Subject: Winding machine for common mode chokes

Hello all,

We equip small factories that make mains filters. Many of them still wind common mode chokes by hand, which is slow and hard on the fingers. We'd like an automatic winding machine for them, with a sorting stand at its outlet. We expect to sell 60 a year. It's a mid-priced machine: cost matters, but a stoppage costs our customers more.

It takes coated ferrite rings from 18 to 45 mm across and enamelled copper wire from 0.6 to 1.8 mm, off drums on the floor. Changing parts between sizes is fine. Please work with our trial choke: a ring of 25 x 15 x 8 mm with 1.2 mm wire and two separate windings of ten turns. All four leads must hang at least 10 mm below the ring. Enamel and ferrite must stay whole. We need one choke a minute, over two shifts.

An operator puts rings in by hand, standing, no higher than 1.15 m. Suspect chokes must be kept apart from good ones, which end in a tray that weighs up to 20 kg when full.

The workshops are dry and indoors, with bits of copper about. They have 220 V single phase on a 32 A socket, and air at 0.6 MPa. The mean draw should be 1.8 kW. There must be an emergency stop on each long side.

Machines get moved between lines by hand, through doors 1.1 m wide and 2 m high; the stand may come off for that. In place, everything must fit within 2.5 m from front to back. The floors allow 600 kg.

Regards,
Purchasing, winding equipment

The designer's answer:

**What the choke asks for**

One turn round the 8 mm high trial ring takes about 30 mm of wire. In the bore, 1.2 mm wire lies on a radius of 6.9 mm, so turns 10 degrees apart sit side by side (6.9 x 0.175 = 1.2 mm). Twelve turns then span 110 degrees, which leaves a clear gap between the two windings. I design for twelve.

The thickest wire sets the forces. 1.8 mm copper has 2.54 mm² and starts to stretch at about 250 N; 0.6 mm wire does so at about 28 N.

**1. Getting stiff wire through a small hole: a hook**

- A shuttle must carry its store of wire through the bore. With a winding on each side, 12.6 mm of the 15 is left for shuttle, wire and play.
- Pushing the wire means that a soft, free end must find the hole every turn.
- A 6 mm hook that rises through the ring and draws the wire down leaves 3.3 mm on each side. The wire is never pushed through the ring.

Two grooved rollers on an 82 mm arm carry the tail round the outside, and the clamp turns the ring by one pitch.

**2. How long a tail fits under the table**

Rings go in by hand, so I put the table at 865 mm and the ring belt at 1,001 mm. The hook's column then ends 110 mm above the floor. Its stroke is 600 mm; 700 would put the column's foot 10 mm from the floor, below the cabinet frame. This gives a tail of 530 mm. Twelve turns use 360, so 170 mm, a third, is scrap but for the end lead.

**3. Two heads, because of the minute**

I allow 3 s a turn and 10 s for handling: about 40 s for ten turns. One head doing both windings would need 70 s. It would also need a second grip, since the clamp covers part of the ring. So station 1 winds one half, and station 2 grips the ring the other way round and winds the rest.

Two carriages on one gantry move the rings. One reaches from the outlet to station 1, the other from station 2 to the ring belt.

**4. The hook and its pull**

- A 750 W servo gives 2.4 N m x 3 / 23.9 mm = 300 N, or 270 N after losses, at 2.5 m/s. The hook holds a doubled strand: 135 N a leg, or 53 MPa in 1.8 mm wire. That draws a turn tight without stretching it. In the trial choke's 1.2 mm wire it would be 119 MPa, which stretches it, so there the controller limits the pull to 120 N: 53 MPa again, and still well over the 64 N that the tail brake asks for. Two legs of 0.6 mm wire stretch at 56 N; their limit lies below that and comes from the trial with thin wire.
- Beside its throat the hook has 7.8 mm² left, 2.1 mm off the line of pull. At 270 N this gives about 280 MPa, and three times that at the drive's peak. Hence hardened 42CrMo4, polished for the enamel; acetal would break. Two shifts bring about 9,600 pulls a day, so fatigue at the throat's corners must be worked out before release.
- The pull goes through the finger ledges and bars into an aluminium rest, not into the gripper's guides. At the rest's 8 mm root, 270 N x 42 mm / 400 mm³ = 28 MPa.

**5. Keeping the tail taut**

A 16 mm twin-rod cylinder at 0.2 MPa presses the tail on a polished pin with 80 N. At a friction of 0.2 on both sides, the drag is 32 N. The rollers draw a doubled strand, up to 64 N. The wrap drive gives 3.6 N m / 82 mm = 44 N rated and 132 N at peak, so each draw uses the peak for a fraction of a second. That would stretch 0.6 mm wire, which bears 28 N, so for this wire the regulator is set to 0.1 MPa: 40 N on the pin and 16 N of drag.

**6. The other axes**

| Axis | Drive | Gives | Needs |
|---|---|---|---|
| Traverse | 400 W, 16 mm lead | 440 N, 500 mm/s | a 5 mm lead would need 6,000 rpm from a 3,000 rpm motor |
| Lift | 200 W with brake, 5 mm lead | 700 N | the weight of slide and gripper |
| Ring index | 200 W, 10:1 gear | 6 N m | 32 N x 12.5 mm = 0.4 N m |
| Wire feed | 100 W, 5:1 | 1.35 N m / 9.6 mm = 140 N | the felt tensioner's 2 to 20 N, and the bends, which bring 1.8 mm wire near this limit |
| Cutter | two 32 mm pistons | 965 N at 45 degrees, 680 N across the wire | about 510 N for 1.8 mm copper |

The index turns on a crossed roller ring with a 55 mm bore, which leaves its middle free for the hook.

**7. Leads, offcuts and suspects**

An air nipper cuts both leads 12.5 mm below the ring. The tails' offcuts fall down a stainless channel and over a ramp, through slots in the cabinet's floor, away from belt and wiring. A loose tray of 600 x 400 x 75 mm comes with the machine; it stands on the floor under both slots and is drawn out to the side. The model leaves it out.

The hook's drive already measures each turn's pull. A choke with a slack or overtight turn is raked off the outfeed belt into a duct. This is no electrical test.

**8. Frame, cables and stopping**

The cabinet is welded from 40 x 40 x 3 tube under a 12 mm polished steel table. It has four low-built castors of 300 kg, and feet that lift them off the floor. The stand is held by two straps and by the outfeed belt's rear leg, which is screwed to the table. These screws and the stand's cables and tubes come off before a move.

Cable chains serve the carriages; loops of tube serve the turning clamps and the nippers. An emergency stop first brakes every axis, and takes the torque off 0.2 s later, so that the hook doesn't coast into its buffer.

**9. Making 60 a year**

This volume pays for no moulds.

- Plates are laser-cut; seats that matter are bored on the mill.
- Most blocks are milled from 6061, with inside corners that a cutter can reach.
- Round parts are turned, and the gears hobbed.
- Belt and pinion guards and the tail fence are printed in PA12.
- The lift channel is extruded: 2 x 60 x 0.216 m = 26 m a year. That is little for a die, so one run should cover several years.
- Fingers that touch the ferrite are acetal.

Motors, rails, ball screws, cylinders, grippers, valves and controls are bought.

**Assembly**

1. Weld and paint the frame; fit castors, feet, backplate and end panels.
2. Build the hook slides under the table and lower it on.
3. Fit index bearings, gears and clamps. Set each clamp to a plug gauge.
4. Erect the gantry with its carriages, then the ring belt.
5. Fit heads, feeds and cutters. The heads, like the hook columns and index spacers before them, are reamed together with the table once they are aligned.
6. Dock the stand; add operator box, wiring and side panels, and slide the offcut tray under the cabinet.

For service, four screws free each side panel, and a thumb screw opens the feed's nip for threading.

**Check against the brief**

- 60 a year: met by the processes chosen.
- Rings of 18 to 45 mm: the infeed guides adjust over this range. Fingers, ring stop and some larger parts must be changed, and only the 25 mm set is designed. Not met until the other sets are designed, those for 18 and 45 mm first; then to be tested.
- Wire of 0.6 to 1.8 mm: the 2.6 mm throat and 2.5 mm guide pass it; liner and nipper pads change with the wire. Thin wire is to be tested, and so is feeding 1.8 mm wire round the small pulleys. The nip's 200 N passes on 140 N only at a friction of 0.7; first work out this grip and the bending force, and fit larger pulleys or a stronger pinch spring if they fall short.
- Drums on the floor: met by layout; they stand beside a long side, below the pay-off eyelets, and add nothing front to back.
- Ten turns a side: met by layout, with room for twelve.
- Leads of 10 mm: met, 12.5 mm.
- Whole enamel and ferrite: to be tested.
- One choke a minute over two shifts: about 40 s estimated; pace and endurance to be tested.
- Loading height: met, 1,001 mm.
- Suspects kept apart: to be tested.
- 20 kg tray: met; it weighs 196 N, and the shelf's brackets are rated for 60 kg.
- Supply: 220 V and 0.6 MPa met. The motors add up to 4.1 kW but take turns; the 1.8 kW mean is to be measured. Together they would draw 19 A before losses and power factor, so the peak on the 32 A socket isn't shown yet and must be calculated from the drives' data.
- Stops on both sides: met, one on the operator box and one in a box on the opposite long side.
- Door: met without the enclosure, 920 of 1,100 mm over the feet and 1,678 of 2,000 mm high.
- Moving by hand: met on flat floors, where 600 kg roll at about 3% of their weight: 180 N, a push for two. At a sill two castors can carry nearly everything. That is 300 kg each at the 600 kg allowed, twice what the stand's castors bear, hence the cabinet's stronger ones. Small wheels don't climb a sill by hand, so sills still need a ramp; the buyer must be asked whether the doors have any.
- Bits of copper: rail wipers and two trays over the drives keep them off; to be tested.
- 2.5 m front to back: met, 2.1 m, or 2.2 with the mains cord.
- 600 kg: to be checked once the enclosure named below is designed. The machine is estimated at 450 to 490 kg and a full tray adds 20, which leaves close to 90 kg for the enclosure; weigh the first machine.
- Cost: not costed; bought parts, made parts and enclosure are to be priced before release.

The main risk is the catch: whether the hook takes the strand every time. Tail brake, fence and offcut ramp also need a trial on the first machine. Arms and carriages move in the open, with guards only at belts, pinions, conveyor couplings and cutters. So the machine itself must get an enclosure over the table and the stand's sorter, with doors that stop every axis when opened, and openings for rings, chokes and wire through which no hand reaches a moving part. It must leave the operator box and both emergency stops in reach outside and still pass the door, 1.1 m wide and 2 m high, and adds cost and weight.

The model that follows doesn't have the enclosure or the other ring sets yet. I won't release it without the enclosure; the ring sets hold up only the sizes they are for.

design.py (build123d, millimetres) builds the pieces and their assembly, and ends with product, the parts list, where each made piece names the folder of its shop programs. Its other words: bodies: what moves as one, the first standing still; joins: how the copies of a body hold; joints: a tree, each at 0 in the pose drawn; flexible: thin and springy; stops: copies that meet at the end of a range; couples: gears, screws, belts and cables; springs: their two ends; cables: drawn only; order: each copy with the way it comes from, and how far; show: about six seconds of the product at work; prop: only held or worked on; slings: cloth or cord fast to two bodies; carries: the load of its use; yearly: how many are made in a year; spec: the ratings, loads, sizes and flows of such a product; drives: what moves each axis; tools: tool points with their payload; tolerances: datums, sizes and fits that matter, by piece. Part 1 of 7:

FILE: design.py
"""Two-station hook winder for common mode inductors, with a twin transfer gantry and a docked sorting stand.

Each piece is built about the datum of its unit (cabinet, stand, conveyor, gantry, lift, station, spindle), so that
the pieces that are screwed together share one list of holes.
"""

import math
from collections import defaultdict, namedtuple
from contextlib import contextmanager

from build123d import *


# ---------------------------------------------------------------- standards and features

PX, NX, PY, NY, PZ, NZ = (1, 0, 0), (-1, 0, 0), (0, 1, 0), (0, -1, 0), (0, 0, 1), (0, 0, -1)
ORIGIN, HERE, CUT = (0, 0, 0), Location(), Mode.SUBTRACT
LOW = (Align.CENTER, Align.CENTER, Align.MIN)
SIDES = (-1, 1)
PITCH = {3: 0.5, 4: 0.7, 5: 0.8, 6: 1, 8: 1.25, 16: 2}  # ISO 261, coarse
CLEARANCE = {3: 3.4, 4: 4.5, 5: 5.5, 6: 6.6, 8: 9}  # ISO 273, medium
CAP_HEAD = {3: (5.5, 2.5), 4: (7, 3), 5: (8.5, 4), 6: (10, 5), 8: (13, 6)}  # ISO 4762: head, key
BUTTON_HEAD = {4: (7.6, 2.2, 2.5), 5: (9.5, 2.75, 3)}  # ISO 7380: head, height, key
COUNTERBORE = {3: 6.5, 4: 8, 5: 10, 6: 11, 8: 15}
NUT = {5: (8, 4.7), 8: (13, 6.8), 16: (24, 14.8)}  # ISO 4032: flats, height

# A screwed joint: its points lie on the face of the tapped piece, way points to the heads, grip is what they clamp.
Bolts = namedtuple("Bolts", "size length grip way points head", defaults=["Cap"])


def facing(at, way, x=None):
    """The place at that point whose z axis points along way."""
    return Location(Plane(Vector(at), x_dir=x or (PY if abs(Vector(way).X) > 0.9 else PX), z_dir=way))


def polar(radius, angle, centre=(0, 0)):
    return centre[0] + radius * math.cos(math.radians(angle)), centre[1] + radius * math.sin(math.radians(angle))


def circle_of(diameter, count, z, first=0):
    return [(*polar(diameter / 2, first + 360 * k / count), z) for k in range(count)]


def shifted(bolts, place):
    """The same joint, in the coordinates of the unit in which its own unit stands at that place."""
    way = (place * Pos(bolts.way)).position - place.position
    return bolts._replace(way=tuple(way), points=[tuple((place * Pos(p)).position) for p in bolts.points])


def block(xs, ys, zs, mode=Mode.ADD):
    with Locations((sum(xs) / 2, sum(ys) / 2, sum(zs) / 2)):
        Box(abs(xs[1] - xs[0]), abs(ys[1] - ys[0]), abs(zs[1] - zs[0]), mode=mode)


def boss(d, points, way, length, mode=Mode.ADD):
    with Locations(*[facing(p, way) for p in points]):
        Cylinder(d / 2, length, align=LOW, mode=mode)


def bore(d, points, way, length):
    boss(d, points, way, length, CUT)


def profile(axis, span, corners, mode=Mode.ADD):
    """Sketches the corners (u, v, and a radius if rounded) square to the axis and extrudes them over the span."""
    plane, way = {"x": (Plane.YZ.offset(span[0]), PX), "y": (Plane.XZ.offset(-span[0]), PY), "z": (Plane.XY.offset(span[0]), PZ)}[axis]
    with BuildSketch(plane) as outline:
        Polygon(*[c[:2] for c in corners], align=None)
        for u, v, radius in (c for c in corners if len(c) == 3):
            fillet(outline.vertices().sort_by_distance((u, v, 0))[0], radius)
    extrude(outline.sketch, span[1] - span[0], dir=way, mode=mode)


def rectangle(us, vs, *radius):
    return [(us[0], vs[0], *radius), (us[1], vs[0], *radius), (us[1], vs[1], *radius), (us[0], vs[1], *radius)]


def slots(width, length, points, way, along, depth):
    with BuildSketch(*[Plane(facing(p, way, along)) for p in points]) as outline:
        SlotOverall(length, width)
    extrude(outline.sketch, depth, dir=way, mode=CUT)


def turned(corners, mode=Mode.ADD):
    """Revolves the corners (diameter, z) about the z axis."""
    with BuildSketch(Plane.XZ) as section:
        Polygon(*[(d / 2, z) for d, z in corners], align=None)
    revolve(section.sketch, Axis.Z, mode=mode)


def band(path, width, radius=0):
    """The outline of a strip along the path; with a radius, its corners are bends of that inner radius."""
    left, right = [], []
    for k, point in enumerate(map(Vector, path)):
        back = (point - Vector(path[k - 1]) if k else Vector(path[1]) - point).normalized()
        ahead = (Vector(path[k + 1]) - point).normalized() if k + 1 < len(path) else back
        mitre = Vector(-back.Y - ahead.Y, back.X + ahead.X) * (width / 2 / (1 + back.dot(ahead)))
        turn = back.cross(ahead).Z if radius else 0
        for side, sign in ((left, 1), (right, -1)):
            corner = point + mitre * sign
            side.append((corner.X, corner.Y, radius + width * (turn * sign < 0)) if abs(turn) > 1e-6 else (corner.X, corner.Y))
    return left + right[::-1]


def folded(axis, span, path, thickness):
    """Sheet along the centre line path, bent to an inner radius of one thickness."""
    profile(axis, span, band(path, thickness, thickness))


def clear(bolts, sunk=0):
    """Clearance holes through the grip, counterbored so deep beyond it."""
    bore(CLEARANCE[bolts.size], bolts.points, bolts.way, bolts.grip)
    if sunk:
        bore(COUNTERBORE[bolts.size], [Vector(p) + Vector(bolts.way) * bolts.grip for p in bolts.points], bolts.way, sunk)


def tap(bolts, through=0):
    """Tapped holes through that thickness, or blind: threaded 2 pitches past the screw and drilled 2 more."""
    pitch, inward = PITCH[bolts.size], -Vector(bolts.way)
    depth = through or math.ceil(2 * (bolts.length - bolts.grip + 2 * pitch)) / 2
    bore(bolts.size, bolts.points, inward, depth)
    if not through:
        bore(bolts.size - pitch, bolts.points, inward, depth + 2 * pitch)


def threads(bolts, depth):
    """The tapped holes of a bought unit, as the product lists them."""
    return [{"male": False, "d": bolts.size, "pitch": PITCH[bolts.size], "from": list(p), "to": list(Vector(p) - Vector(bolts.way) * depth)} for p in bolts.points]


def socket(key, top, depth):
    with BuildSketch(Plane.XY.offset(top)) as hexagon:
        RegularPolygon(key / 2, 6, major_radius=False)
    extrude(hexagon.sketch, -depth, mode=CUT)


# ---------------------------------------------------------------- assembly record

PLACES, BODIES = defaultdict(list), defaultdict(list, frame=[])
STEPS, JOINS, JOINTS, STOPS, COUPLES, DRIVES = [[]], [], [], [], [], []
SPRINGS, SLINGS, TOOLS, CABLES, PORTS = [], [], [], [], {}
# The carriages share their rails, so B makes way for A; and A leaves the scrap chute before it goes right down.
# A seating slide always runs its whole stroke, and the lift sets the height at which it ends. A thumb screw takes its pinch lever along.
INTERLOCKS = {"traverse A": {"traverse B": 300}, "lift A": {"traverse A": 95}, "seating slide A": {"traverse A": 95}, **{f"nip release {n}": {f"pinch lever {n}": 2.5} for n in (1, 2)}}


class Unit:
    """A datum in the machine and the body that it lies on. Pieces are fitted to it in the order of assembly."""

    def __init__(self, place=HERE, body="frame"):
        self.place, self.body = place, body

    def at(self, place=HERE, body=None):
        return Unit(self.place * place, body or self.body)

    def point(self, point):
        return [round(v, 3) for v in (self.place * Pos(Vector(point))).position]

    def way(self, way):
        return [round(v, 5) for v in (self.place * Pos(Vector(way))).position - self.place.position]

    def copy(self, name, place=HERE, body=None):
        PLACES[name].append(self.place * place)
        BODIES[body or self.body].append(f"{name}-{len(PLACES[name])}")
        return BODIES[body or self.body][-1]

    def put(self, copies, way, travel=80, *further):
        """They come from that way; further moves lead on outward, round what is in the way."""
        moves = [self.way(move) for move in (Vector(way) * travel, *further)]
        STEPS[-1].append({"put": list(copies), **({"path": moves} if further else {"from": self.way(way), "travel": travel})})
        return copies

    def fit(self, name, way, place=HERE, body=None, travel=80):
        return self.put([self.copy(name, place, body)], way, travel)[0]

    def screw(self, bolts, *further):
        """Screws on the table's mechanisms, and all set screws, go in with medium thread lock."""
        name = f"{bolts.head} screw M{bolts.size}x{bolts.length}"
        heads = [facing(Vector(p) + Vector(bolts.way) * bolts.grip, bolts.way) for p in bolts.points]
        return self.put([self.copy(name, head) for head in heads], bolts.way, bolts.length + 2, *further)

    def screw_singly(self, bolts):
        for point in bolts.points:
            self.screw(bolts._replace(points=[point]))

    def bolt_on(self, name, bolts, place=HERE, way=None, travel=80):
        copy = self.fit(name, way or bolts.way, place, travel=travel)
        self.screw(bolts)
        return copy

    def lay(self, name, place=HERE):
        """Winds a belt on to its pulleys."""
        STEPS[-1].append({"put": [self.copy(name, place)], "in_place": "wound"})
        return STEPS[-1][-1]["put"][0]

    @contextmanager
    def aside(self, name, way, travel=200, *further):
        """What is fitted meanwhile is built on the bench and goes in as one group."""
        STEPS.append([])
        yield
        steps = STEPS.pop()
        STEPS[-1].append({"group": name, "steps": steps})
        self.put(["@" + name], way, travel, *further)

    def joint(self, name, kind, at, axis, limits=None, **more):
        """A joint on this body; gives the same datum on the body that it moves, which takes its name."""
        words = {"range": limits and list(limits), "after": INTERLOCKS.get(name), **more}
        JOINTS.append({"name": name, "type": kind, "on": self.body, "moves": name, "at": self.point(at), "axis": self.way(axis), **{k: v for k, v in words.items() if v}})
        return self.at(body=name)

    def ports(self, name, way, *points):
        """Notes the plugs or air fittings of a part, and the way that they face."""
        PORTS[name] = [(Vector(self.point(p)), Vector(self.way(way))) for p in points]


def join(kind, piece, *others):
    JOINS.extend([piece, other, kind] for other in others)


def drive(joint, parts, rated, peak, speed, brake=False):
    DRIVES.append({"joint": joint, "by": list(parts), "rated": rated, "peak": peak, "speed": speed, "brake": brake})


def couple(follows, driver, between, **how):
    COUPLES.append({"follows": follows, "drive": driver, "between": list(between), **how})


def stop(joint, at, *between):
    STOPS.append({"joint": joint, "at": at, "between": list(between)})


def copies(name, shape):
    return [place * shape for place in PLACES[name]]


# ---------------------------------------------------------------- fasteners and bearings


def make_cap_screw(size, length):
    head, key = CAP_HEAD[size]
    with BuildPart() as screw:
        turned([(0, -length), (0.8 * size, -length), (size, 0.1 * size - length), (size, 0), (head, 0), (head, 0.9 * size), (head - 0.2 * size, size), (0, size)])
        socket(key, size, 0.55 * size)
    return screw.part


def make_button_screw(size, length):
    head, height, key = BUTTON_HEAD[size]
    with BuildPart() as screw:
        turned([(0, -length), (0.8 * size, -length), (size, 0.1 * size - length), (size, 0), (head, 0), (head, 0.2 * height), (0.8 * head, 0.7 * height), (0.5 * head, height), (0, height)])
        socket(key, height, 0.6 * height)
    return screw.part


def make_set_screw(size, length):
    with BuildPart() as screw:
        turned([(0, -length), (0.7 * size, -length), (size, 0.15 * size - length), (size, 0), (0, 0)])
        socket(size / 2, 0, 0.4 * size)
    return screw.part


def make_nut(size, insert=0):
    flats, height = NUT[size]
    with BuildPart() as nut:
        with BuildSketch():
            RegularPolygon(flats / 2, 6, major_radius=False)
            Circle(size / 2, mode=CUT)
        extrude(amount=height)
        if insert:
            turned([(size, height), (flats - 0.8, height), (flats - 2.6, height + insert), (size, height + insert)])
    return nut.part


def make_clinch_nut(size):
    body, height, shank = CLINCH[size]
    with BuildPart() as nut:
        turned([(size, -0.9), (shank, -0.9), (shank, 0), (body, 0), (body, height), (size, height)])
    return nut.part


def make_rivet_nut():  # drawn before it is set
    with BuildPart() as nut:
        turned([(5.6, RIVET_HEAD), (10, RIVET_HEAD), (10, 0), (RIVET_HOLE - 0.1, 0), (RIVET_HOLE - 0.1, -12), (5, -12), (5, -6.5), (5.6, -6.5)])
    return nut.part


def make_spring_pin(length):
    with BuildPart() as pin:
        turned([(1.8, 0), (2.4, 0), (PIN_D, -0.6), (PIN_D, 0.6 - length), (2.4, -length), (1.8, -length)])
        block((-0.18, 0.18), (-PIN_D, 0), (-length, 0), CUT)
    return pin.part


def make_dowel(d):
    with BuildPart() as dowel:
        Cylinder(d / 2, 2 * d, align=LOW)
        chamfer(dowel.edges().filter_by(GeomType.CIRCLE), d / 10)
    return dowel.part


def make_thumb_screw(length):  # drawn without its knurl
    with BuildPart() as screw:
        turned([(0, -length), (4, -length), (5, 0.5 - length), (5, 0), (10, 0), (10, 7.5), (20, 7.5), (20, 11), (19, 11.5), (0, 11.5)])
    return screw.part


def make_ring(outside, inside, length):
    with BuildPart() as ring:
        Cylinder(outside / 2, length, align=LOW)
        if inside:
            Hole(inside / 2)
    return ring.part


BEARING_WIDTH, SEAT_6000, SEAT_6001 = 8, 25.98, 27.98  # the seats are 26 and 28 N7; pressed journals are k5, drawn nominal
CLINCH = {3: (6.3, 1.5, 4.2), 4: (7.9, 2, 5.4)}  # body, height, shank
FLOAT_SEAT, FLOAT_PLAY = 26.02, 0.5  # 26 G7: a screw's far bearing slides in it, so far to each side
RIVET_HEAD, RIVET_HOLE, WASHER_T, LARGE_WASHER_T, DOWEL_D, SMALL_DOWEL_D = 1, 7, 1.6, 1, 10, 8
BUFFER_D, BUFFER_H, PIN_D, PIN_L = 16, 14, 3, 24
STANDOFF_D, STANDOFF_STUD, STANDOFF_TAP = 7, 8, 12  # M4


def buffer_bolts(way, points):
    return Bolts(4, 16, 8, way, points)


def make_standoff(length):
    with BuildPart() as post:
        turned([(0, -STANDOFF_STUD), (4, -STANDOFF_STUD), (4, 0), (STANDOFF_D, 0), (STANDOFF_D, length), (4, length), (4, length - STANDOFF_TAP), (0, length - STANDOFF_TAP)])
    return post.part


def standoff_threads(length):
    return [{"male": male, "d": 4, "pitch": PITCH[4], "from": [0, 0, z], "to": [0, 0, z - depth]} for male, z, depth in ((True, 0, STANDOFF_STUD), (False, length, STANDOFF_TAP))]


def make_buffer():
    with BuildPart() as buffer:
        Cylinder(BUFFER_D / 2, BUFFER_H, align=LOW)
        clear(buffer_bolts(PZ, [ORIGIN]), sunk=6)
    return buffer.part


def fit_bearing(unit, size, place, way, turning, travel=30):
    return unit.put([unit.copy(f"Bearing {size} inner ring", place, turning), unit.copy(f"Bearing {size} outer ring", place)], way, travel)


def cross_hole(length, z):
    bore(PIN_D, [(0, -length / 2, z)], PY, length)


def fit_cross_pin(unit, z):
    return unit.fit("Cross pin", PY, facing((0, PIN_L / 2, z), PY, PZ), travel=40)


def fit_dowels(unit, points, *pieces, d=DOWEL_D):
    """Upright dowels, driven in from above until half of each stands over the joint's face."""
    for dowel in unit.put([unit.copy(f"Dowel {d}", Pos(x, y, z - d)) for x, y, z in points], PZ, 3 * d):
        join("press", dowel, *pieces)


def points_below(bolts, depth):
    """The points of the joint, so far into the piece that takes its screws."""
    return [Vector(p) - Vector(bolts.way) * depth for p in bolts.points]


def clinch_holes(bolts, sheet):
    bore(CLINCH[bolts.size][2], points_below(bolts, sheet), bolts.way, sheet)


def fit_clinch_nuts(unit, bolts, sheet, panel):
    back = -Vector(bolts.way)
    join("press", panel, *unit.put([unit.copy(f"Clinch nut M{bolts.size}", facing(p, back)) for p in points_below(bolts, sheet)], back, 5))


def rivet_holes(bolts, wall):
    """The joint's points lie on the rivet nuts' heads."""
    bore(RIVET_HOLE, points_below(bolts, RIVET_HEAD + wall), bolts.way, wall)


def fit_rivet_nuts(unit, bolts, tube):
    join("crimp", tube, *unit.put([unit.copy("Rivet nut", facing(p, bolts.way)) for p in points_below(bolts, RIVET_HEAD)], bolts.way, 15))


def fit_set_screws(unit, size, length, way, tips):
    unit.screw(Bolts(size, length, length, way, tips, "Set"))


# ---------------------------------------------------------------- motors: flange face on z = 0, shaft along +z

Motor = namedtuple("Motor", "square length pilot circle screw shaft reach")
MOTORS = {
    "Index servo": Motor(60, 80, 50, 70, 5, 14, 30),  # 200 W
    "Lift servo": Motor(60, 116, 50, 70, 5, 14, 30),  # 200 W with brake
    "Servo": Motor(60, 100, 50, 70, 5, 14, 30),  # 400 W
    "Hook servo": Motor(80, 145, 70, 90, 6, 19, 35),  # 750 W with brake
    "Belt stepper": Motor(86, 80, 73, 98.4, 5, 14, 32),  # NEMA 34
}
KEY_W, KEY_TOP = 5, 9  # DIN 6885, on a 14 mm shaft; 1 higher on a 16 mm one
MOTOR_FLANGE, MOTOR_PLUG, RUNNING = 8, 10, 0.06  # RUNNING: the play of a running fit


def motor_bolts(name, length=16):
    return Bolts(MOTORS[name].screw, length, MOTOR_FLANGE, NZ, circle_of(MOTORS[name].circle, 4, 0, 45))


def make_motor(name):
    m = MOTORS[name]
    half, notch = m.square / 2, m.circle * math.sqrt(0.125) - m.screw - 1
    with BuildPart() as motor:
        profile("z", (-m.length, 0), rectangle((-half, half), (-half, half), 4))
        for sx, sy in ((1, 1), (1, -1), (-1, 1), (-1, -1)):  # room for the flange screws
            block((sx * notch, sx * half), (sy * notch, sy * half), (-m.length, -MOTOR_FLANGE), CUT)
        turned([(m.square - 2, -0.6 * m.length), (2 * m.square, -0.6 * m.length), (2 * m.square, -0.6 * m.length - 1.5), (m.square - 2, -0.6 * m.length - 1.5)], CUT)  # seam of the encoder cap
        if "stepper" in name:  # its encoder cap is narrower
            turned([(m.square - 12, -0.6 * m.length), (2 * m.square, -0.6 * m.length), (2 * m.square, -m.length), (m.square - 12, -m.length)], CUT)
        boss(m.pilot - 0.04, [ORIGIN], PZ, 2.5)
        boss(16, [(0, 0, -m.length)], NZ, MOTOR_PLUG)  # keyed plug for power, brake and encoder
        bore(m.shaft + RUNNING, [(0, 0, 2.5)], NZ, m.length - 5)
        bore(0.55 * m.square + 1, [(0, 0, -12)], NZ, 0.45 * m.length)
        clear(motor_bolts(name))
    return motor.part


def make_motor_shaft(name):
    m = MOTORS[name]
    with BuildPart() as shaft:
        boss(m.shaft, [(0, 0, m.reach)], NZ, m.reach + m.length - 10)
        chamfer(shaft.edges().sort_by(Axis.Z)[-1], 0.5)
        boss(0.55 * m.square, [(0, 0, -12.1)], NZ, 0.45 * m.length - 0.2)  # rotor
        if "stepper" in name:
            block((0, KEY_TOP), (-KEY_W / 2, KEY_W / 2), (6, m.reach - 1))
    return shaft.part


def motor_seat(name, place, thickness):
    """The pilot bore and the tapped holes for that motor, through a plate."""
    bolts = shifted(motor_bolts(name), place)
    bore(MOTORS[name].pilot, [place.position], -Vector(bolts.way), thickness)
    tap(bolts, thickness)


def fit_motor(unit, name, turning, label=None, screws=16):
    parts = unit.put([unit.copy(name), unit.copy(name + " shaft", body=turning)], NZ, 60)
    unit.screw(motor_bolts(name, screws))
    unit.ports(label or turning, NZ, (0, 0, -MOTORS[name].length - MOTOR_PLUG))
    return parts


COUPLING_L, COUPLING_SEAT, COUPLING_PIN_Z = 35, 15, 28


def make_coupling(keyed=False):
    with BuildPart() as coupling:
        turned([(14, 0), (30, 0), (30, 13), (26, 13), (26, 22), (30, 22), (30, COUPLING_L), (10, COUPLING_L), (10, COUPLING_L / 2), (14, COUPLING_L / 2)])
        if keyed:
            block((0, KEY_TOP + 0.3), (-KEY_W / 2 - 0.015, KEY_W / 2 + 0.015), (0, COUPLING_L / 2), CUT)
            cross_hole(30, COUPLING_PIN_Z)
    return coupling.part


# ---------------------------------------------------------------- profile rails: along x, underside on z = 0

Rail = namedtuple("Rail", "width height screw sink top wide long steel along across")
RAIL_15 = Rail(15, 15, 4, 5.3, 28, 34, 61.4, 39.4, 26, 26)
RAIL_20 = Rail(20, 17.5, 5, 8.5, 30, 44, 77.5, 50.5, 36, 32)
RAIL_PITCH = 60


def rail_bolts(rail, length):
    count = (length - 20) // RAIL_PITCH + 1
    return Bolts(rail.screw, 20 if rail is RAIL_15 else 16, rail.height - rail.sink, PZ, [((k - (count - 1) / 2) * RAIL_PITCH, 0, 0) for k in range(count)])


def rail_block_bolts(rail, length=0, grip=0):
    return Bolts(rail.screw, length, grip, PZ, [(a * rail.along / 2, b * rail.across / 2, rail.top) for a in SIDES for b in SIDES])


def rail_section(rail, play):
    w, h = rail.width / 2 + play, rail.height
    half = [(w, 0), (w, 0.45 * h), (w - 2, 0.58 * h), (w - 2, 0.68 * h), (w, 0.8 * h), (w, h + play)]
    return half + [(-u, v) for u, v in half[::-1]]


def make_rail(rail, length):
    with BuildPart() as bar:
        profile("x", (-length / 2, length / 2), rail_section(rail, 0))
        clear(rail_bolts(rail, length), sunk=rail.sink)
    return bar.part


def make_rail_block(rail):
    with BuildPart() as carriage:
        block((-rail.steel / 2, rail.steel / 2), (-rail.wide / 2, rail.wide / 2), (4.5, rail.top))
        block((-rail.long / 2, rail.long / 2), (0.5 - rail.wide / 2, rail.wide / 2 - 0.5), (4.5, rail.top - 1))  # end caps with wipers
        profile("x", (-rail.long / 2, rail.long / 2), rail_section(rail, 0.05), CUT)
        tap(rail_block_bolts(rail), rail.screw + 2)
    return carriage.part


# ---------------------------------------------------------------- twin-rod air cylinders: front face on z = 0, rods along +z

Twin = namedtuple("Twin", "bore stroke width thick length rods plate")
CYLINDERS = {
    "Short cylinder": Twin(16, 20, 54, 21, 83, 24, 10),
    "Level cylinder": Twin(16, 30, 54, 21, 93, 24, 10),
    "Seating cylinder": Twin(16, 60, 54, 21, 123, 24, 10),
    "Lead cylinder": Twin(16, 40, 54, 21, 103, 24, 10),
    "Sorter cylinder": Twin(16, 70, 54, 21, 123, 24, 10),
    "Brake cylinder": Twin(25, 10, 73, 30, 72, 34, 12),
    "Cutter cylinder": Twin(32, 10, 96, 40, 88, 46, 17),
}
AIR_BAR, FITTING_L = 6, 10
REGULATED, REGULATED_BAR = ("wire brake", "tail brake", "seating slide"), 2  # they press on enamel and on ferrite
FLANK_THREAD = 13


def cylinder_bolts(name):
    """Through a 16 mm cylinder, which lies on its +y face."""
    c = CYLINDERS[name]
    holes = [(-23.5, -57), (23.5, -57), (0, -18), (0, -98)] if name == "Seating cylinder" else [(-21, -14), (21, -14), (0, -c.length / 2)]
    return Bolts(4, 25, 17.5, NY, [(x, c.thick / 2, z) for x, z in holes])


def flank_bolts(name, side, length=0, grip=0):
    """Into a narrow side of a 25 or 32 mm cylinder."""
    c = CYLINDERS[name]
    return Bolts(5 if c.bore == 25 else 6, length, grip, (side, 0, 0), [(side * c.width / 2, 0, z) for z in (-7, -20)])


def tool_bolts(name, length=0, grip=0):
    c = CYLINDERS[name]
    x, y = (20, 0) if c.bore == 16 else (8, -7)
    return Bolts(4, length, grip, PZ, [(s * x, y, c.plate) for s in SIDES])


def make_cylinder(name):
    c = CYLINDERS[name]
    rods = [(s * c.rods / 2, 0, 0) for s in SIDES]
    with BuildPart() as barrel:
        profile("z", (-c.length, 0), rectangle((-c.width / 2, c.width / 2), (-c.thick / 2, c.thick / 2), 1.5))
        for s in SIDES:  # sensor grooves
            block((-1, 1), (s * (c.thick / 2 - 1.5), s * c.thick / 2), (-c.length, 0), CUT)
        bore(c.bore / 2 + RUNNING, rods, NZ, 25)
        bore(c.bore, [(x, y, -25) for x, y, z in rods], NZ, c.stroke + 10)
        boss(9, [(x, y, -c.length) for x, y, z in rods], NZ, FITTING_L)  # push-in fittings with throttles
        if c.bore == 16:
            bore(8, [Vector(p) + Vector(0, -17.5, 0) for p in cylinder_bolts(name).points], NY, 3.5)
            clear(cylinder_bolts(name))
        else:
            for s in SIDES:
                tap(flank_bolts(name, s), FLANK_THREAD)
    return barrel.part


def make_cylinder_plate(name):
    c = CYLINDERS[name]
    with BuildPart() as plate:
        block((1 - c.width / 2, c.width / 2 - 1), (0.5 - c.thick / 2, c.thick / 2 - 0.5), (2, c.plate))
        boss(c.bore / 2, [(s * c.rods / 2, 0, 2) for s in SIDES], NZ, c.stroke + 27)
        boss(c.bore - RUNNING, [(s * c.rods / 2, 0, -25 - c.stroke) for s in SIDES], NZ, 10)  # pistons
        tap(tool_bolts(name), c.plate - 2)
    return plate.part


def fit_cylinder(unit, name, joint, spare=0):
    """Fits the cylinder, drawn in, and gives its datum on the moving plate. Spare: the stroke left when its tool lands."""
    c = CYLINDERS[name]
    parts = unit.put([unit.copy(name), unit.copy(name + " plate", body=joint)], NY)
    if c.bore == 16:
        unit.screw_singly(cylinder_bolts(name))
    force = math.floor(2 * math.pi * c.bore**2 / 4 * (REGULATED_BAR if joint.startswith(REGULATED) else AIR_BAR) / 10)
    drive(joint, parts, force, force, 200)
    for end in [0] if spare else [0, c.stroke]:
        stop(joint, end, *parts)
    unit.ports(joint, NZ, *[(s * c.rods / 2, 0, -c.length - FITTING_L) for s in SIDES], (0, 0, -c.length))  # two tubes, and the reed switches' lead
    return unit.joint(joint, "slide", ORIGIN, PZ, (0, c.stroke - spare))


# ---------------------------------------------------------------- parallel grippers: jaws move along x and point to +z

Grip = namedtuple("Grip", "thick length face high stroke force screw holes bolt_x bolt_z")  # face, high, stroke, force, screw and holes are a jaw's
GRIPPERS = {
    "Gripper": Grip(24, 45, 11, 8, 3, 34, 3, [(-3.5, 4), (3.5, 4)], 12, -32),
    "Clamp gripper": Grip(30, 50, 12, 20, 6, 120, 4, [(0, 6), (0, 15)], 15, -24),
}
GRIPPER_W, JAW_BACK, JAW_PINION_R = 38, 3.5, 3
HAND_GRIP, CLAMP_GRIP = GRIPPERS.values()
GRIPPER_SIDE_BOLTS = Bolts(4, 40, 31, NY, [(s * 12, -HAND_GRIP.thick / 2, -12) for s in SIDES])


def through_bolts(g, length=0, packing=0):
    return Bolts(4, length, g.thick + packing, NY, [(s * g.bolt_x, g.thick / 2 + packing, g.bolt_z) for s in SIDES])


def jaw_bolts(g, length=0, grip=0):
    return Bolts(g.screw, length, grip, PX, [(g.face, y, z) for y, z in g.holes])


def make_gripper(g):
    with BuildPart() as body:
        profile("z", (-g.length, 0), rectangle((-GRIPPER_W / 2, GRIPPER_W / 2), (-g.thick / 2, g.thick / 2), 2))
        block((-g.face - g.stroke, g.face + g.stroke), (-7.03, 7.03), (-7.03, -2.97), CUT)
        for s in SIDES:  # the jaws' guideways
            block((s * JAW_BACK, s * (g.face + g.stroke)), (-4.03, 4.03), (-3, 0), CUT)
        bore(2 + RUNNING, [(0, 0, -7)], NZ, 5)
        boss(9, [(s * 8, 0, -g.length) for s in SIDES], NZ, FITTING_L)
        if g is HAND_GRIP:
            tap(GRIPPER_SIDE_BOLTS, 11)
        clear(through_bolts(g))
    return body.part


def make_gripper_pinion():
    with BuildPart() as pinion:
        turned([(0, -12), (2, -12), (2, -7), (2 * JAW_PINION_R - RUNNING, -7), (2 * JAW_PINION_R - RUNNING, -3), (0, -3)])
    return pinion.part


def make_gripper_jaw(g):
    half = [(7, -7), (7, -3), (4, -3), (4, 0.2), (6.5, 0.2), (6.5, g.high)]
    with BuildPart() as jaw:
        profile("x", (JAW_BACK, g.face), half + [(-u, v) for u, v in half[::-1]])
        block((0, g.stroke + 0.5), (-7, 0.5 - JAW_PINION_R), (-7, -2.5), CUT)  # room for the other jaw's rack
        block((-g.stroke, g.face), (JAW_PINION_R, 7), (-7, -3))  # rack
        tap(jaw_bolts(g), g.face - JAW_BACK)
    return jaw.part


def fit_gripper(unit, name, joint, bolts, way, ajar=0):
    """Fits the gripper, shut or held ajar by the work, and gives the datums of its two jaws."""
    g = GRIPPERS[name]
    jaws = [unit.at(Rot(0, 0, turn) * Pos(ajar, 0, 0)).joint(label, "slide", (g.face / 2, 0, -5), PX, (0, g.stroke - ajar)) for label, turn in ((joint, 0), (joint + " mate", 180))]
    wheel = unit.joint(joint + " pinion", "hinge", (0, 0, -9), NZ)
    body, pinion, first, second = unit.put([unit.copy(name), wheel.copy(name + " pinion"), *[jaw.copy(name + " jaw") for jaw in jaws]], way)
    unit.screw(bolts)
    drive(joint, (body, first), g.force, g.force, 60)
    couple(wheel.body, joint, (pinion, first), ratio=math.degrees(1 / JAW_PINION_R), unit=True)
    couple(joint + " mate", wheel.body, (second, pinion), ratio=math.radians(JAW_PINION_R), unit=True)
    for end in [g.stroke - ajar] if ajar else [0, g.stroke]:
        stop(joint, end, body, first)
    unit.ports(joint, NZ, *[(s * 8, 0, -g.length - FITTING_L) for s in SIDES], (0, 0, -g.length))
    return jaws


# ---------------------------------------------------------------- earth points: the wire leaves along +y; paint is masked under the lug

EARTH_BOLT, STUD_D = Bolts(5, 8, 1, PZ, [ORIGIN]), 5


def make_earth_lug():
    with BuildPart() as lug:
        profile("z", (0, EARTH_BOLT.grip), rectangle((-5, 5), (-5, 20), 4))
        block((-3, 3), (10, 20), (0, 7))
        clear(EARTH_BOLT)
    return lug.part


def stud_hole(place, sheet):
    bore(STUD_D, [place.position], -place.z_axis.direction, sheet)


def fit_earth(unit, label, panel=None, sheet=0):
    """On a stud pressed into that panel, or else on a screw of its own."""
    if panel:
        join("press", panel, unit.fit("Earth stud", NZ, Pos(0, 0, -sheet), travel=15))
        unit.fit("Earth lug", PZ, travel=15)
        unit.fit("Nut M5", PZ, Pos(0, 0, EARTH_BOLT.grip), travel=15)
    else:
        unit.bolt_on("Earth lug", EARTH_BOLT, travel=15)
    unit.ports(label + " earth", PY, (0, 20, 4))


# ---------------------------------------------------------------- sensors and their terminal boards

SENSOR_BOLTS, SENSOR_T, SENSOR_SPOT = Bolts(3, 8, 3, PZ, [(x, 0, 0) for x in (-8, 0)]), 6, 10  # SPOT: where it senses, along x
FLAG_T, FLAG_W, FLAG_GAP = 8, 14, 1.5  # steel flags pass so far over the inductive switches, which reach 3
FLAG_BOLTS = Bolts(3, 14, FLAG_T, PZ, [(0, s * 3.5, 0) for s in SIDES])
BOARD_W, BOARD_H, BOARD_T, BOARD_LIFT, BOARD_HOLES = 44, 32, 1.6, 5, 28
BOARD_BOLTS = Bolts(3, 10, BOARD_LIFT + BOARD_T, PZ, [(s * BOARD_HOLES / 2, 0, 0) for s in SIDES])
BOARD_TERMINALS = [(0, -11), (-11, 11), (0, 11), (11, 11)]  # the trunk, and three sensors


def make_sensor(height=SENSOR_T, window=False):
    with BuildPart() as sensor:
        profile("z", (0, height), rectangle((-14, 14), (-5, 5), 1))
        clear(SENSOR_BOLTS, sunk=height)
        if window:
            bore(6, [(SENSOR_SPOT, 0, height)], NZ, 0.4)
    return sensor.part


def make_flag(reach):
    with BuildPart() as flag:
        block((-4.5, reach), (-FLAG_W / 2, FLAG_W / 2), (0, FLAG_T))
        clear(FLAG_BOLTS)
    return flag.part


def make_sensor_board():
    with BuildPart() as board:
        profile("z", (0, BOARD_T), rectangle((-BOARD_W / 2, BOARD_W / 2), (-BOARD_H / 2, BOARD_H / 2)))
        bore(3.2, BOARD_BOLTS.points, PZ, BOARD_T)
    return board.part


def fit_sensor(unit, name, label, *further):
    unit.fit(name, PZ, travel=20)
    unit.screw(SENSOR_BOLTS, *further)
    unit.ports(label, NX, (-14, 0, 3))


def fit_board(unit, label):
    unit.put([unit.copy("Board spacer", Pos(p)) for p in BOARD_BOLTS.points], PZ, 20)
    unit.bolt_on("Sensor board", BOARD_BOLTS, Pos(0, 0, BOARD_LIFT), travel=20)
    unit.ports(label, PZ, *[(x, y, BOARD_LIFT + BOARD_T) for x, y in BOARD_TERMINALS])


# ================================================================ winding station: datum on the table, on the hook's axis

# Start: the feed lets the wire down outside the ring, the wrap rollers lay it against the ring, and the lead nipper cuts it
#   below and holds it. The rollers carry the strand on over the bore. The hook takes a short bight down while the feed pays
#   out twice its travel, and the cutter parts the wire. The nipper lets go and draws back, for the hairpin now holds on the
#   ring by itself, and the hook draws the tail through: 530 mm at most.
# Each turn: the rollers pass behind the hanging tail, slide forward and carry it round in their grooves. A curved fence 2 mm
#   outside their circle keeps the free leg folded back behind them, whether or not its end still hangs in the guide hole.
#   They dip behind the tail pin and come forward above it, so that the free leg lies between the pin and the brake shoe.
#   The shoe runs in from the fence's line, gathers the leg and presses it on the pin. From there on the way from the ring
#   round the rollers to the pin only grows, so the strand is drawn taut through this brake until it lies across the bore.
#   For a tail of over 365 mm the puller runs the brake out, and so lifts up to 620 mm out of the hook's way. The hook rises
#   and its nose leads the strand in front of it. The rollers slide back 20 mm, which pulls the strand round the hook's
#   front; the hook sinks, the strand drops into its throat, and the brake's drag draws the turn tight.
#   A tail of 200 mm is still in the fence when the shoe closes, and one of 220 stays in the brake until the hook has it:
#   twelve turns of 30 mm on the trial ring.
# Finish: the nipper trims the tail as long as the start lead, and the offcut falls down the drop channel, whose ramp
#   throws it out under the cabinet.
# A ring goes in at index +90 and comes out at -90, so that station 2 winds the half that station 1 left bare.

TABLE_TOP, TABLE_T = 865, 12
LINE_X = 35  # the line on which belts, grippers and hooks stand
STATION_Y = (800, 400)  # first and second winding
STATIONS = [Pos(LINE_X, y, TABLE_TOP) for y in STATION_Y]
RING_OD, RING_ID, RING_H, RING_Z = 25, 15, 8, 140  # trial ring
WIRE_D = 1.2

# ---------------------------------------------------------------- hook slide, under the table

COLUMN_X, COLUMN_Y, COLUMN_Z = (-35, 105), (50, 62), (-755, -22)
HOOK_STROKE, HOOK_UP, HOOK_TIP_Z, HOOK_RAIL_L = 600, 143, 45, 700  # the hook works 14 short of its upper buffer
HOOK_BELT_X, HOOK_BELT_Y, HOOK_DRIVE_Z, HOOK_IDLER_Z = 60, 32, -66, -731
HOOK_PD, HOOK_BELT_W = 30 * 5 / math.pi, 15  # 30 teeth, HTD 5M
HOOK_BELT_IN, HOOK_BELT_OUT = HOOK_PD / 2 - 0.57, HOOK_PD / 2 + 1.17
HOOK_RATE = 360 / (math.pi * HOOK_PD)  # degrees a mm
HOOK_MID_Z = (HOOK_DRIVE_Z + HOOK_IDLER_Z) / 2
CARRIAGE_Z, CARRIAGE_H = HOOK_MID_Z + HOOK_STROKE / 2 - HOOK_UP, 50
STEM_D, HOOK_D, HOOK_L, HOOK_SEAT, STEM_BOSS_W, STEM_PIN_L = 10, 6, 90, 30, 15, 14
THROAT_X, THROAT_W, THROAT_CROWN, SADDLE_GROOVE = 0.25, 2.6, 7, 2.5  # CROWN: below the tip; a grooved saddle of the hook's own radius
SADDLE_AT = (THROAT_X, 0, HOOK_L - THROAT_CROWN + HOOK_D / 2)
STEM_L = HOOK_TIP_Z - HOOK_L - CARRIAGE_Z + CARRIAGE_H / 2
REDUCER_L, REDUCER_PILOT, REDUCER_RATIO = 90, 60, 3
HOOK_RAIL = facing((0, COLUMN_Y[0], HOOK_MID_Z), NY, PZ)
HOOK_BLOCK = facing((0, COLUMN_Y[0], 0), NY, PZ)
REDUCER = facing((HOOK_BELT_X, COLUMN_Y[1], HOOK_DRIVE_Z), NY)
REDUCER_BOLTS = Bolts(6, 16, 5.5, PZ, circle_of(76, 4, 0, 45))
HOOK_PULLEY_Z = COLUMN_Y[1] - HOOK_BELT_Y  # from the reducer's face
COLUMN_BOLTS = Bolts(8, 20, 10, NZ, [(x, y, -TABLE_T) for x in (-20, 112) for y in (25, 90)])
COLUMN_DOWELS = [(20, 28, -TABLE_T), (85, 90, -TABLE_T)]  # reamed through table and flange once the hook is centred
CARRIAGE_BOLTS = shifted(rail_block_bolts(RAIL_20, 10, 4), HOOK_BLOCK)
CARRIAGE_Y, CARRIAGE_LEFT = (11, COLUMN_Y[0] - RAIL_20.top), -23
BELT_CLAMP_X = HOOK_BELT_X - HOOK_BELT_OUT
BELT_CLAMP_BOLTS = Bolts(4, 12, 4 + HOOK_BELT_OUT - HOOK_BELT_IN, PX, [(BELT_CLAMP_X, HOOK_BELT_Y + s * 12, 0) for s in SIDES])
BELT_CLAMP_L, TOOTH_PITCH, TOOTH_W, TOOTH_H = 31, 5, 3.2, 2.2  # grooves for six HTD 5M teeth
HOOK_FLAG = facing((CARRIAGE_LEFT, sum(CARRIAGE_Y) / 2, 0), NX)
HOOK_FLAG_REACH = COLUMN_Y[0] - SENSOR_T - FLAG_GAP - HOOK_FLAG.position.Y
CHANNEL_W, CHANNEL_WALL, CHANNEL_SLOT, CHANNEL_L, CHANNEL_Y = 30, 2, 18, 750, (-22, 8)
CHANNEL_BOLTS = Bolts(5, 12, 4, NZ, [(s * 26, y, -TABLE_T) for s in SIDES for y in (-26, 0)])
CHANNEL_R, CHANNEL_FOOT, CHANNEL_WINDOW, CHANNEL_NOTCH, NOTCH_R = 3, -TABLE_T - CHANNEL_L, 260, 39, 6.5  # WINDOW and NOTCH: heights cut from the left and right wall
RAMP_TOP, RAMP_LEAN, RAMP_LIP, RAMP_Y = -730, 40, 2, (CHANNEL_Y[0] + CHANNEL_WALL, 18)  # LEAN: from upright; it lies under the carriage's lowest place
RAMP_BOLT = Bolts(5, 12, CHANNEL_WALL, NY, [(5, RAMP_Y[0], -753)], "Button")
CHANNEL_BRACKET_X, CHANNEL_BRACKET_Z = (11, 33), (COLUMN_Z[0], COLUMN_Z[0] + 15)  # between the rail and the belt
CHANNEL_BRACKET_BOLTS = Bolts(5, 20, COLUMN_Y[1] - COLUMN_Y[0], PY, [(sum(CHANNEL_BRACKET_X) / 2 + s * 5.5, COLUMN_Y[0], sum(CHANNEL_BRACKET_Z) / 2) for s in SIDES])
HOOK_BUFFERS = buffer_bolts(NY, [(-19, COLUMN_Y[0], HOOK_MID_Z + s * (HOOK_STROKE + RAIL_20.long + BUFFER_D) / 2) for s in SIDES])
HOOK_LIMITS = [facing((-29, COLUMN_Y[0], HOOK_MID_Z + s * (HOOK_STROKE / 2 - 2) + SENSOR_SPOT), NY, NZ) for s in SIDES]  # they switch 9 before the buffers
HOOK_PULLEY_SCREW = Bolts(5, 8, 0, PX, [(16.5, 0, 14)])


def make_hook_column():
    thick = COLUMN_Y[1] - COLUMN_Y[0]
    with BuildPart() as column:
        profile("y", COLUMN_Y, [(COLUMN_X[0], COLUMN_Z[0], 3), (COLUMN_X[1], COLUMN_Z[0], 10), (COLUMN_X[1], COLUMN_Z[1]), (COLUMN_X[0], COLUMN_Z[1])])
        bore(REDUCER_PILOT, [REDUCER.position], NY, thick)
        clear(shifted(REDUCER_BOLTS, REDUCER), sunk=thick)
        slots(CLEARANCE[8], 18, [(HOOK_BELT_X, COLUMN_Y[1], HOOK_IDLER_Z + 3)], NY, PZ, thick)  # the idler slides to tension the belt
        clear(CHANNEL_BRACKET_BOLTS)
        for bolts in (shifted(rail_bolts(RAIL_20, HOOK_RAIL_L), HOOK_RAIL), HOOK_BUFFERS, *[shifted(SENSOR_BOLTS, p) for p in HOOK_LIMITS]):
            tap(bolts, thick)
    return column.part


def make_column_flange():
    with BuildPart() as flange:
        profile("z", (-TABLE_T - COLUMN_BOLTS.grip, -TABLE_T), rectangle((COLUMN_X[0] - 6, COLUMN_X[1] + 21), (11, 105), 5))
        clear(COLUMN_BOLTS)
        bore(DOWEL_D, COLUMN_DOWELS, NZ, COLUMN_BOLTS.grip)
    return flange.part


def make_gusset():
    with BuildPart() as gusset:
        profile("x", (-4, 4), [(0, 0), (32, 0), (32, 10), (10, 110), (0, 110)])
    return gusset.part


def channel_notch(height):
    """What is cut from a side wall of the drop channel, behind its front wall."""
    return [(RAMP_Y[0], CHANNEL_FOOT), (CHANNEL_Y[1], CHANNEL_FOOT), (CHANNEL_Y[1], CHANNEL_FOOT + height), (RAMP_Y[0], CHANNEL_FOOT + height, NOTCH_R)]


def make_drop_channel():  # a slotted square tube; keeps the tail and its offcut away from belt, rail and wiring
    half, (front, back), t, lip = CHANNEL_W / 2, CHANNEL_Y, CHANNEL_WALL, CHANNEL_SLOT / 2
    span = (CHANNEL_FOOT, -TABLE_T)
    with BuildPart() as channel:
        profile("z", span, rectangle((-half, half), CHANNEL_Y, CHANNEL_R))
        profile("z", span, rectangle((t - half, half - t), (front + t, back - t), CHANNEL_R - t), CUT)
        block((-lip, lip), (back - t, back), span, CUT)
        profile("x", (-half, -lip), channel_notch(CHANNEL_WINDOW), CUT)  # the offcut swings out here
        profile("x", (lip, half), channel_notch(CHANNEL_NOTCH), CUT)  # the ramp reaches under this wall
        clear(RAMP_BOLT)
    return channel.part


def make_channel_flange():
    half, (front, back) = CHANNEL_W / 2, CHANNEL_Y
    side = [(half, front), (half, back - 1), (35, back - 1, 3), (35, -35, 3)]
    with BuildPart() as flange:
        profile("z", (-TABLE_T - CHANNEL_BOLTS.grip, -TABLE_T), side + [(-u, *rest) for u, *rest in side[::-1]])
        clear(CHANNEL_BOLTS)
    return flange.part


def make_channel_bracket():  # holds the channel's foot true to the rail; its ramp throws the offcut out to the left
    half, right = CHANNEL_W / 2, CHANNEL_BRACKET_X[1]
    low = RAMP_TOP - CHANNEL_W / math.tan(math.radians(RAMP_LEAN))
    with BuildPart() as bracket:
        profile("y", RAMP_Y, [(half, RAMP_TOP), (-half, low), (-half, low - RAMP_LIP), (right, low - RAMP_LIP), (right, RAMP_TOP)])
        block(CHANNEL_BRACKET_X, (RAMP_Y[1], COLUMN_Y[0]), CHANNEL_BRACKET_Z)
        for bolts in (CHANNEL_BRACKET_BOLTS, RAMP_BOLT):
            tap(bolts)
    return bracket.part

def make_hook_carriage():
    (front, back), half, pad = CARRIAGE_Y, CARRIAGE_H / 2, BELT_CLAMP_L / 2
    with BuildPart() as carriage:
        block((CARRIAGE_LEFT, BELT_CLAMP_X), CARRIAGE_Y, (-half, half))
        profile("y", (-8, front), rectangle((-STEM_BOSS_W / 2, STEM_BOSS_W / 2), (-half, half), 2))  # runs in the drop channel's slot
        block((24, BELT_CLAMP_X), (back, COLUMN_Y[0] - 1), (-pad, pad))
        bore(STEM_D, [(0, 0, -half)], PZ, CARRIAGE_H)
        bore(PIN_D, [(-STEM_BOSS_W / 2, 0, 0)], PX, STEM_BOSS_W)
        clear(CARRIAGE_BOLTS, sunk=5)
        tap(BELT_CLAMP_BOLTS._replace(points=BELT_CLAMP_BOLTS.points[1:]), BELT_CLAMP_X - 24)
        tap(BELT_CLAMP_BOLTS._replace(points=BELT_CLAMP_BOLTS.points[:1]))
        tap(shifted(FLAG_BOLTS, HOOK_FLAG))
    return carriage.part


def make_belt_clamp():  # its lands bear on the belt's backing, and its grooves hold the teeth; narrow, to pass the pulleys' flanges
    face, y, half, bar = HOOK_BELT_X - HOOK_BELT_IN, HOOK_BELT_Y, BELT_CLAMP_L / 2, HOOK_BELT_W / 2 + 0.5
    quarter = [(17, 6, 3), (bar, 6, 3), (bar, half)]
    side = [(u, -v, *radius) for u, v, *radius in quarter[::-1]] + quarter
    with BuildPart() as clamp:
        profile("x", (face, BELT_CLAMP_X + BELT_CLAMP_BOLTS.grip), [(y + u, *rest) for u, *rest in side] + [(y - u, *rest) for u, *rest in side[::-1]])
        slots(TOOTH_W, HOOK_BELT_W + TOOTH_W + 1, [(face, y, (k - 2.5) * TOOTH_PITCH) for k in range(6)], PX, PY, TOOTH_H)
        clear(BELT_CLAMP_BOLTS)
    return clamp.part


def make_hook_stem():  # ground bar, h6
    with BuildPart() as stem:
        turned([(0, 0), (STEM_D - 1, 0), (STEM_D - 0.01, 0.5), (STEM_D - 0.01, STEM_L - 1), (STEM_D - 2, STEM_L), (0, STEM_L)])
        bore(HOOK_D, [(0, 0, STEM_L)], NZ, HOOK_SEAT + 2)
        for z in (CARRIAGE_H / 2, STEM_L - HOOK_SEAT / 2):
            cross_hole(STEM_D, z)
    return stem.part


def make_hook(throat=True, saddle=True):  # hardened, and polished to spare the enamel of the wire
    r, tip, crown = (HOOK_D - 0.04) / 2, HOOK_L, HOOK_L - THROAT_CROWN
    floor, lip = (THROAT_X + s * THROAT_W / 2 for s in SIDES)
    with BuildPart() as hook:
        turned([(0, -HOOK_SEAT), (2 * r - 1, -HOOK_SEAT), (2 * r, 0.5 - HOOK_SEAT), (2 * r, tip - 0.5), (2 * r - 1, tip), (0, tip)])
        cross_hole(HOOK_D, -HOOK_SEAT / 2)
        if throat:
            profile("y", (-r, r), [(r + 1, tip - 30), (floor, tip - 22, 1.5), (floor, crown - 0.1, 1.2), (lip, crown - 0.1, 1.2), (lip, crown - 2, 1.5), (lip + 0.5, crown - 3), (r + 1, crown - 3)], CUT)
            profile("y", (-r, r), [(-2, tip), (r + 1, tip - 8), (r + 1, tip)], CUT)  # the nose leads the wire to the throat's side
        if throat and saddle:
            with BuildSketch(Plane(SADDLE_AT, x_dir=PX, z_dir=PZ)) as groove:
                with Locations((0, -(HOOK_D + SADDLE_GROOVE) / 2)):
                    Circle(SADDLE_GROOVE / 2)
            revolve(groove.sketch, Axis(SADDLE_AT, PX), 180, mode=CUT)
    return hook.part


def make_reducer():
    with BuildPart() as case:
        profile("z", (-20, 0), rectangle((-40, 40), (-40, 40), 6))
        boss(78, [(0, 0, -20)], NZ, REDUCER_L - 45)
        profile("z", (-REDUCER_L, 25 - REDUCER_L), rectangle((-40, 40), (-40, 40), 4))
        boss(REDUCER_PILOT - 0.04, [ORIGIN], PZ, 3)
        bore(16 + RUNNING, [(0, 0, 3)], NZ, 25)
        bore(56, [(0, 0, -22)], NZ, 20.2)
        bore(30 + RUNNING, [(0, 0, -REDUCER_L)], PZ, REDUCER_L - 42)
        bore(MOTORS["Hook servo"].pilot, [(0, 0, -REDUCER_L)], PZ, 4)
        tap(REDUCER_BOLTS, 13)
        tap(shifted(motor_bolts("Hook servo"), Pos(0, 0, -REDUCER_L)), 12)
    return case.part


def make_reducer_output():
    with BuildPart() as output:
        turned([(0, -42.1), (55, -42.1), (55, -22.1), (16, -22.1), (16, 47.5), (15, 48), (0, 48)])
        block((-KEY_W / 2, KEY_W / 2), (0, KEY_TOP + 1), (20, 45))
    return output.part


def make_reducer_input():
    with BuildPart() as hub:
        boss(30, [(0, 0, 6 - REDUCER_L)], PZ, REDUCER_L - 48.3)
        bore(MOTORS["Hook servo"].shaft, [(0, 0, -REDUCER_L)], PZ, 38)
    return hub.part


def make_hook_pulley(driven):
    face, d = HOOK_BELT_W / 2 + 1, 2 * HOOK_BELT_IN
    with BuildPart() as pulley:
        turned([(16, -face - 1.5), (51, -face - 1.5), (51, -face), (d, -face), (d, face), (51, face), (51, face + 1.5), (16, face + 1.5)])
        if driven:
            turned([(16, face), (33, face), (33, face + 9.5), (16, face + 9.5)])
            bore(5, [(0, 0, HOOK_PULLEY_SCREW.points[0][2])], PX, 17)
            block((-KEY_W / 2 - 0.015, KEY_W / 2 + 0.015), (0, KEY_TOP + 1.3), (-face - 1.5, face + 9.5), CUT)
    return pulley.part


def make_idler_sleeve():
    foot, d = HOOK_BELT_Y - COLUMN_Y[0], 16 - RUNNING
    with BuildPart() as sleeve:
        turned([(8.4, foot), (24, foot), (24, -10.1), (d, -10.1), (d, 10.1), (20, 10.1), (20, 12), (8.4, 12)])
    return sleeve.part


def round_two_wheels(first, second, centres, mode=Mode.ADD):
    """Sketches the outline round two wheels of these radii, the first at the origin and the second on +x."""
    lean = math.degrees(math.acos((first - second) / centres))
    a, b = ([polar(r, s * lean, (x, 0)) for s in SIDES] for r, x in ((first, 0), (second, centres)))
    with BuildLine(mode=Mode.PRIVATE) as outline:
        ThreePointArc(a[0], (-first, 0), a[1])
        Line(a[1], b[1])
        ThreePointArc(b[1], (centres + second, 0), b[0])
        Line(b[0], a[0])
    make_face(outline.edges(), mode=mode)


def make_belt(first, second, centres, thick, width):  # timing belts and their pulleys are drawn without teeth
    with BuildPart() as belt:
        with BuildSketch():
            round_two_wheels(first + thick, second + thick, centres)
            round_two_wheels(first, second, centres, CUT)
        extrude(amount=width / 2, both=True)
    return belt.part


def fit_hook_slide(unit, n):
    name = f"hook {n}"
    flange, column = unit.fit("Column flange", NZ), unit.fit("Hook column", NZ)
    gusset = unit.fit("Column gusset", PY, Pos(4, COLUMN_Y[1], COLUMN_Z[1]) * Rot(0, 180, 0))
    join("weld", flange, column, gusset)
    join("weld", column, gusset)
    slide = unit.at(Pos(0, 0, CARRIAGE_Z)).joint(name, "slide", (0, COLUMN_Y[0] - 10, 0), PZ, (HOOK_UP - HOOK_STROKE, HOOK_UP))
    unit.fit("Hook rail", NY, HOOK_RAIL)
    unit.screw(shifted(rail_bolts(RAIL_20, HOOK_RAIL_L), HOOK_RAIL))
    rail_block = slide.fit("Hook rail block", NZ, HOOK_BLOCK, travel=560)
    buffers = unit.put([unit.copy("Buffer", facing(p, NY)) for p in HOOK_BUFFERS.points], NY, 30)
    unit.screw(HOOK_BUFFERS)
    for buffer, end in zip(buffers, (HOOK_UP - HOOK_STROKE, HOOK_UP)):
        stop(name, end, rail_block, buffer)
    for place, end in zip(HOOK_LIMITS, ("lower", "upper")):
        fit_sensor(unit.at(place), "Proximity switch", f"{name} {end} limit")

    gear = unit.at(REDUCER)
    wheel = gear.joint(f"{name} pulley", "hinge", (0, 0, -10), NZ)
    rotor = gear.joint(f"{name} rotor", "hinge", (0, 0, -REDUCER_L), NZ)
    _, output, hub = gear.put([gear.copy("Hook reducer"), wheel.copy("Hook reducer output"), rotor.copy("Hook reducer input")], NZ, 60)
    gear.screw(REDUCER_BOLTS)
    motor = fit_motor(gear.at(Pos(0, 0, -REDUCER_L)), "Hook servo", rotor.body, name)
    join("clamp", hub, motor[1])
    pulley = wheel.fit("Hook pulley", PZ, Pos(0, 0, HOOK_PULLEY_Z), travel=40)
    fit_set_screws(wheel, 5, 8, PX, [(8, 0, HOOK_PULLEY_Z + HOOK_PULLEY_SCREW.points[0][2])])
    axle = unit.at(facing((HOOK_BELT_X, HOOK_BELT_Y, HOOK_IDLER_Z), NY))
    _, idler = axle.put([axle.copy("Hook idler sleeve"), axle.joint(f"{name} idler", "hinge", ORIGIN, NZ).copy("Hook idler")], PZ, 40)
    axle.screw(Bolts(8, 55, 12, PZ, [ORIGIN]))
    axle.fit("Large washer M8", NZ, Pos(0, 0, -HOOK_PULLEY_Z - 2), travel=20)
    axle.fit("Nut M8", NZ, facing((0, 0, -HOOK_PULLEY_Z - 2), NZ), travel=20)
    carriage = slide.bolt_on("Hook carriage", CARRIAGE_BOLTS)
    belt = unit.lay("Hook belt", facing((HOOK_BELT_X, HOOK_BELT_Y, HOOK_DRIVE_Z), NY, NZ))
    clamp = slide.fit("Belt clamp", PX, travel=20)
    slide.screw(BELT_CLAMP_BOLTS)
    slide.at(HOOK_FLAG).bolt_on("Hook flag", FLAG_BOLTS, travel=20)
    across = Rot(0, 0, -90)  # the throat opens to the front, square to the plane in which the wire is wrapped
    stem = slide.fit("Hook stem", PZ, Pos(0, 0, -CARRIAGE_H / 2) * across)
    join("press", carriage, slide.fit("Stem pin", NX, facing((-STEM_PIN_L / 2, 0, 0), NX), travel=20))
    head = slide.at(Pos(0, 0, STEM_L - CARRIAGE_H / 2) * across)
    head.fit("Hook", PZ, travel=HOOK_SEAT + 8)
    join("press", stem, head.fit("Hook pin", PY, facing((0, STEM_D / 2, -HOOK_SEAT / 2), PY), travel=15))
    couple(wheel.body, name, (pulley, clamp), belt=belt, ratio=HOOK_RATE)
    couple(f"{name} idler", wheel.body, (idler, pulley), belt=belt)
    couple(rotor.body, wheel.body, (hub, output), ratio=REDUCER_RATIO, unit=True)
    drive(name, motor, 270, 810, 2500, brake=True)
    return flange


def fit_drop_channel(unit, n):
    unit.bolt_on("Channel bracket", CHANNEL_BRACKET_BOLTS, way=NY)
    with unit.aside(f"drop channel {n}", NY, 60):
        join("weld", unit.fit("Drop channel", NZ), unit.fit("Channel flange", NY))
    unit.screw(CHANNEL_BOLTS)
    unit.screw(RAMP_BOLT)


# ---------------------------------------------------------------- ring index and clamp

INDEX_SPACER_H, SLEW_H, SLEW_OD, SLEW_ID, SLEW_RACE = 20, 15, 120, 55, 85  # crossed roller ring 55 x 120 x 15
SLEW_TOP = INDEX_SPACER_H + SLEW_H
MODULE, GEAR_TEETH, PINION_TEETH, GEAR_ARC, BACKLASH = 1, 240, 24, 100, 0.1  # GEAR_ARC: degrees to each side
GEAR_BORE, GEAR_Z, PINION_Z, PINION_HUB, PINION_SCREW_Z = 52, (36, 46), (35.5, 46.5), (12, 24), 18
PINION_X = -MODULE * (GEAR_TEETH + PINION_TEETH) / 2
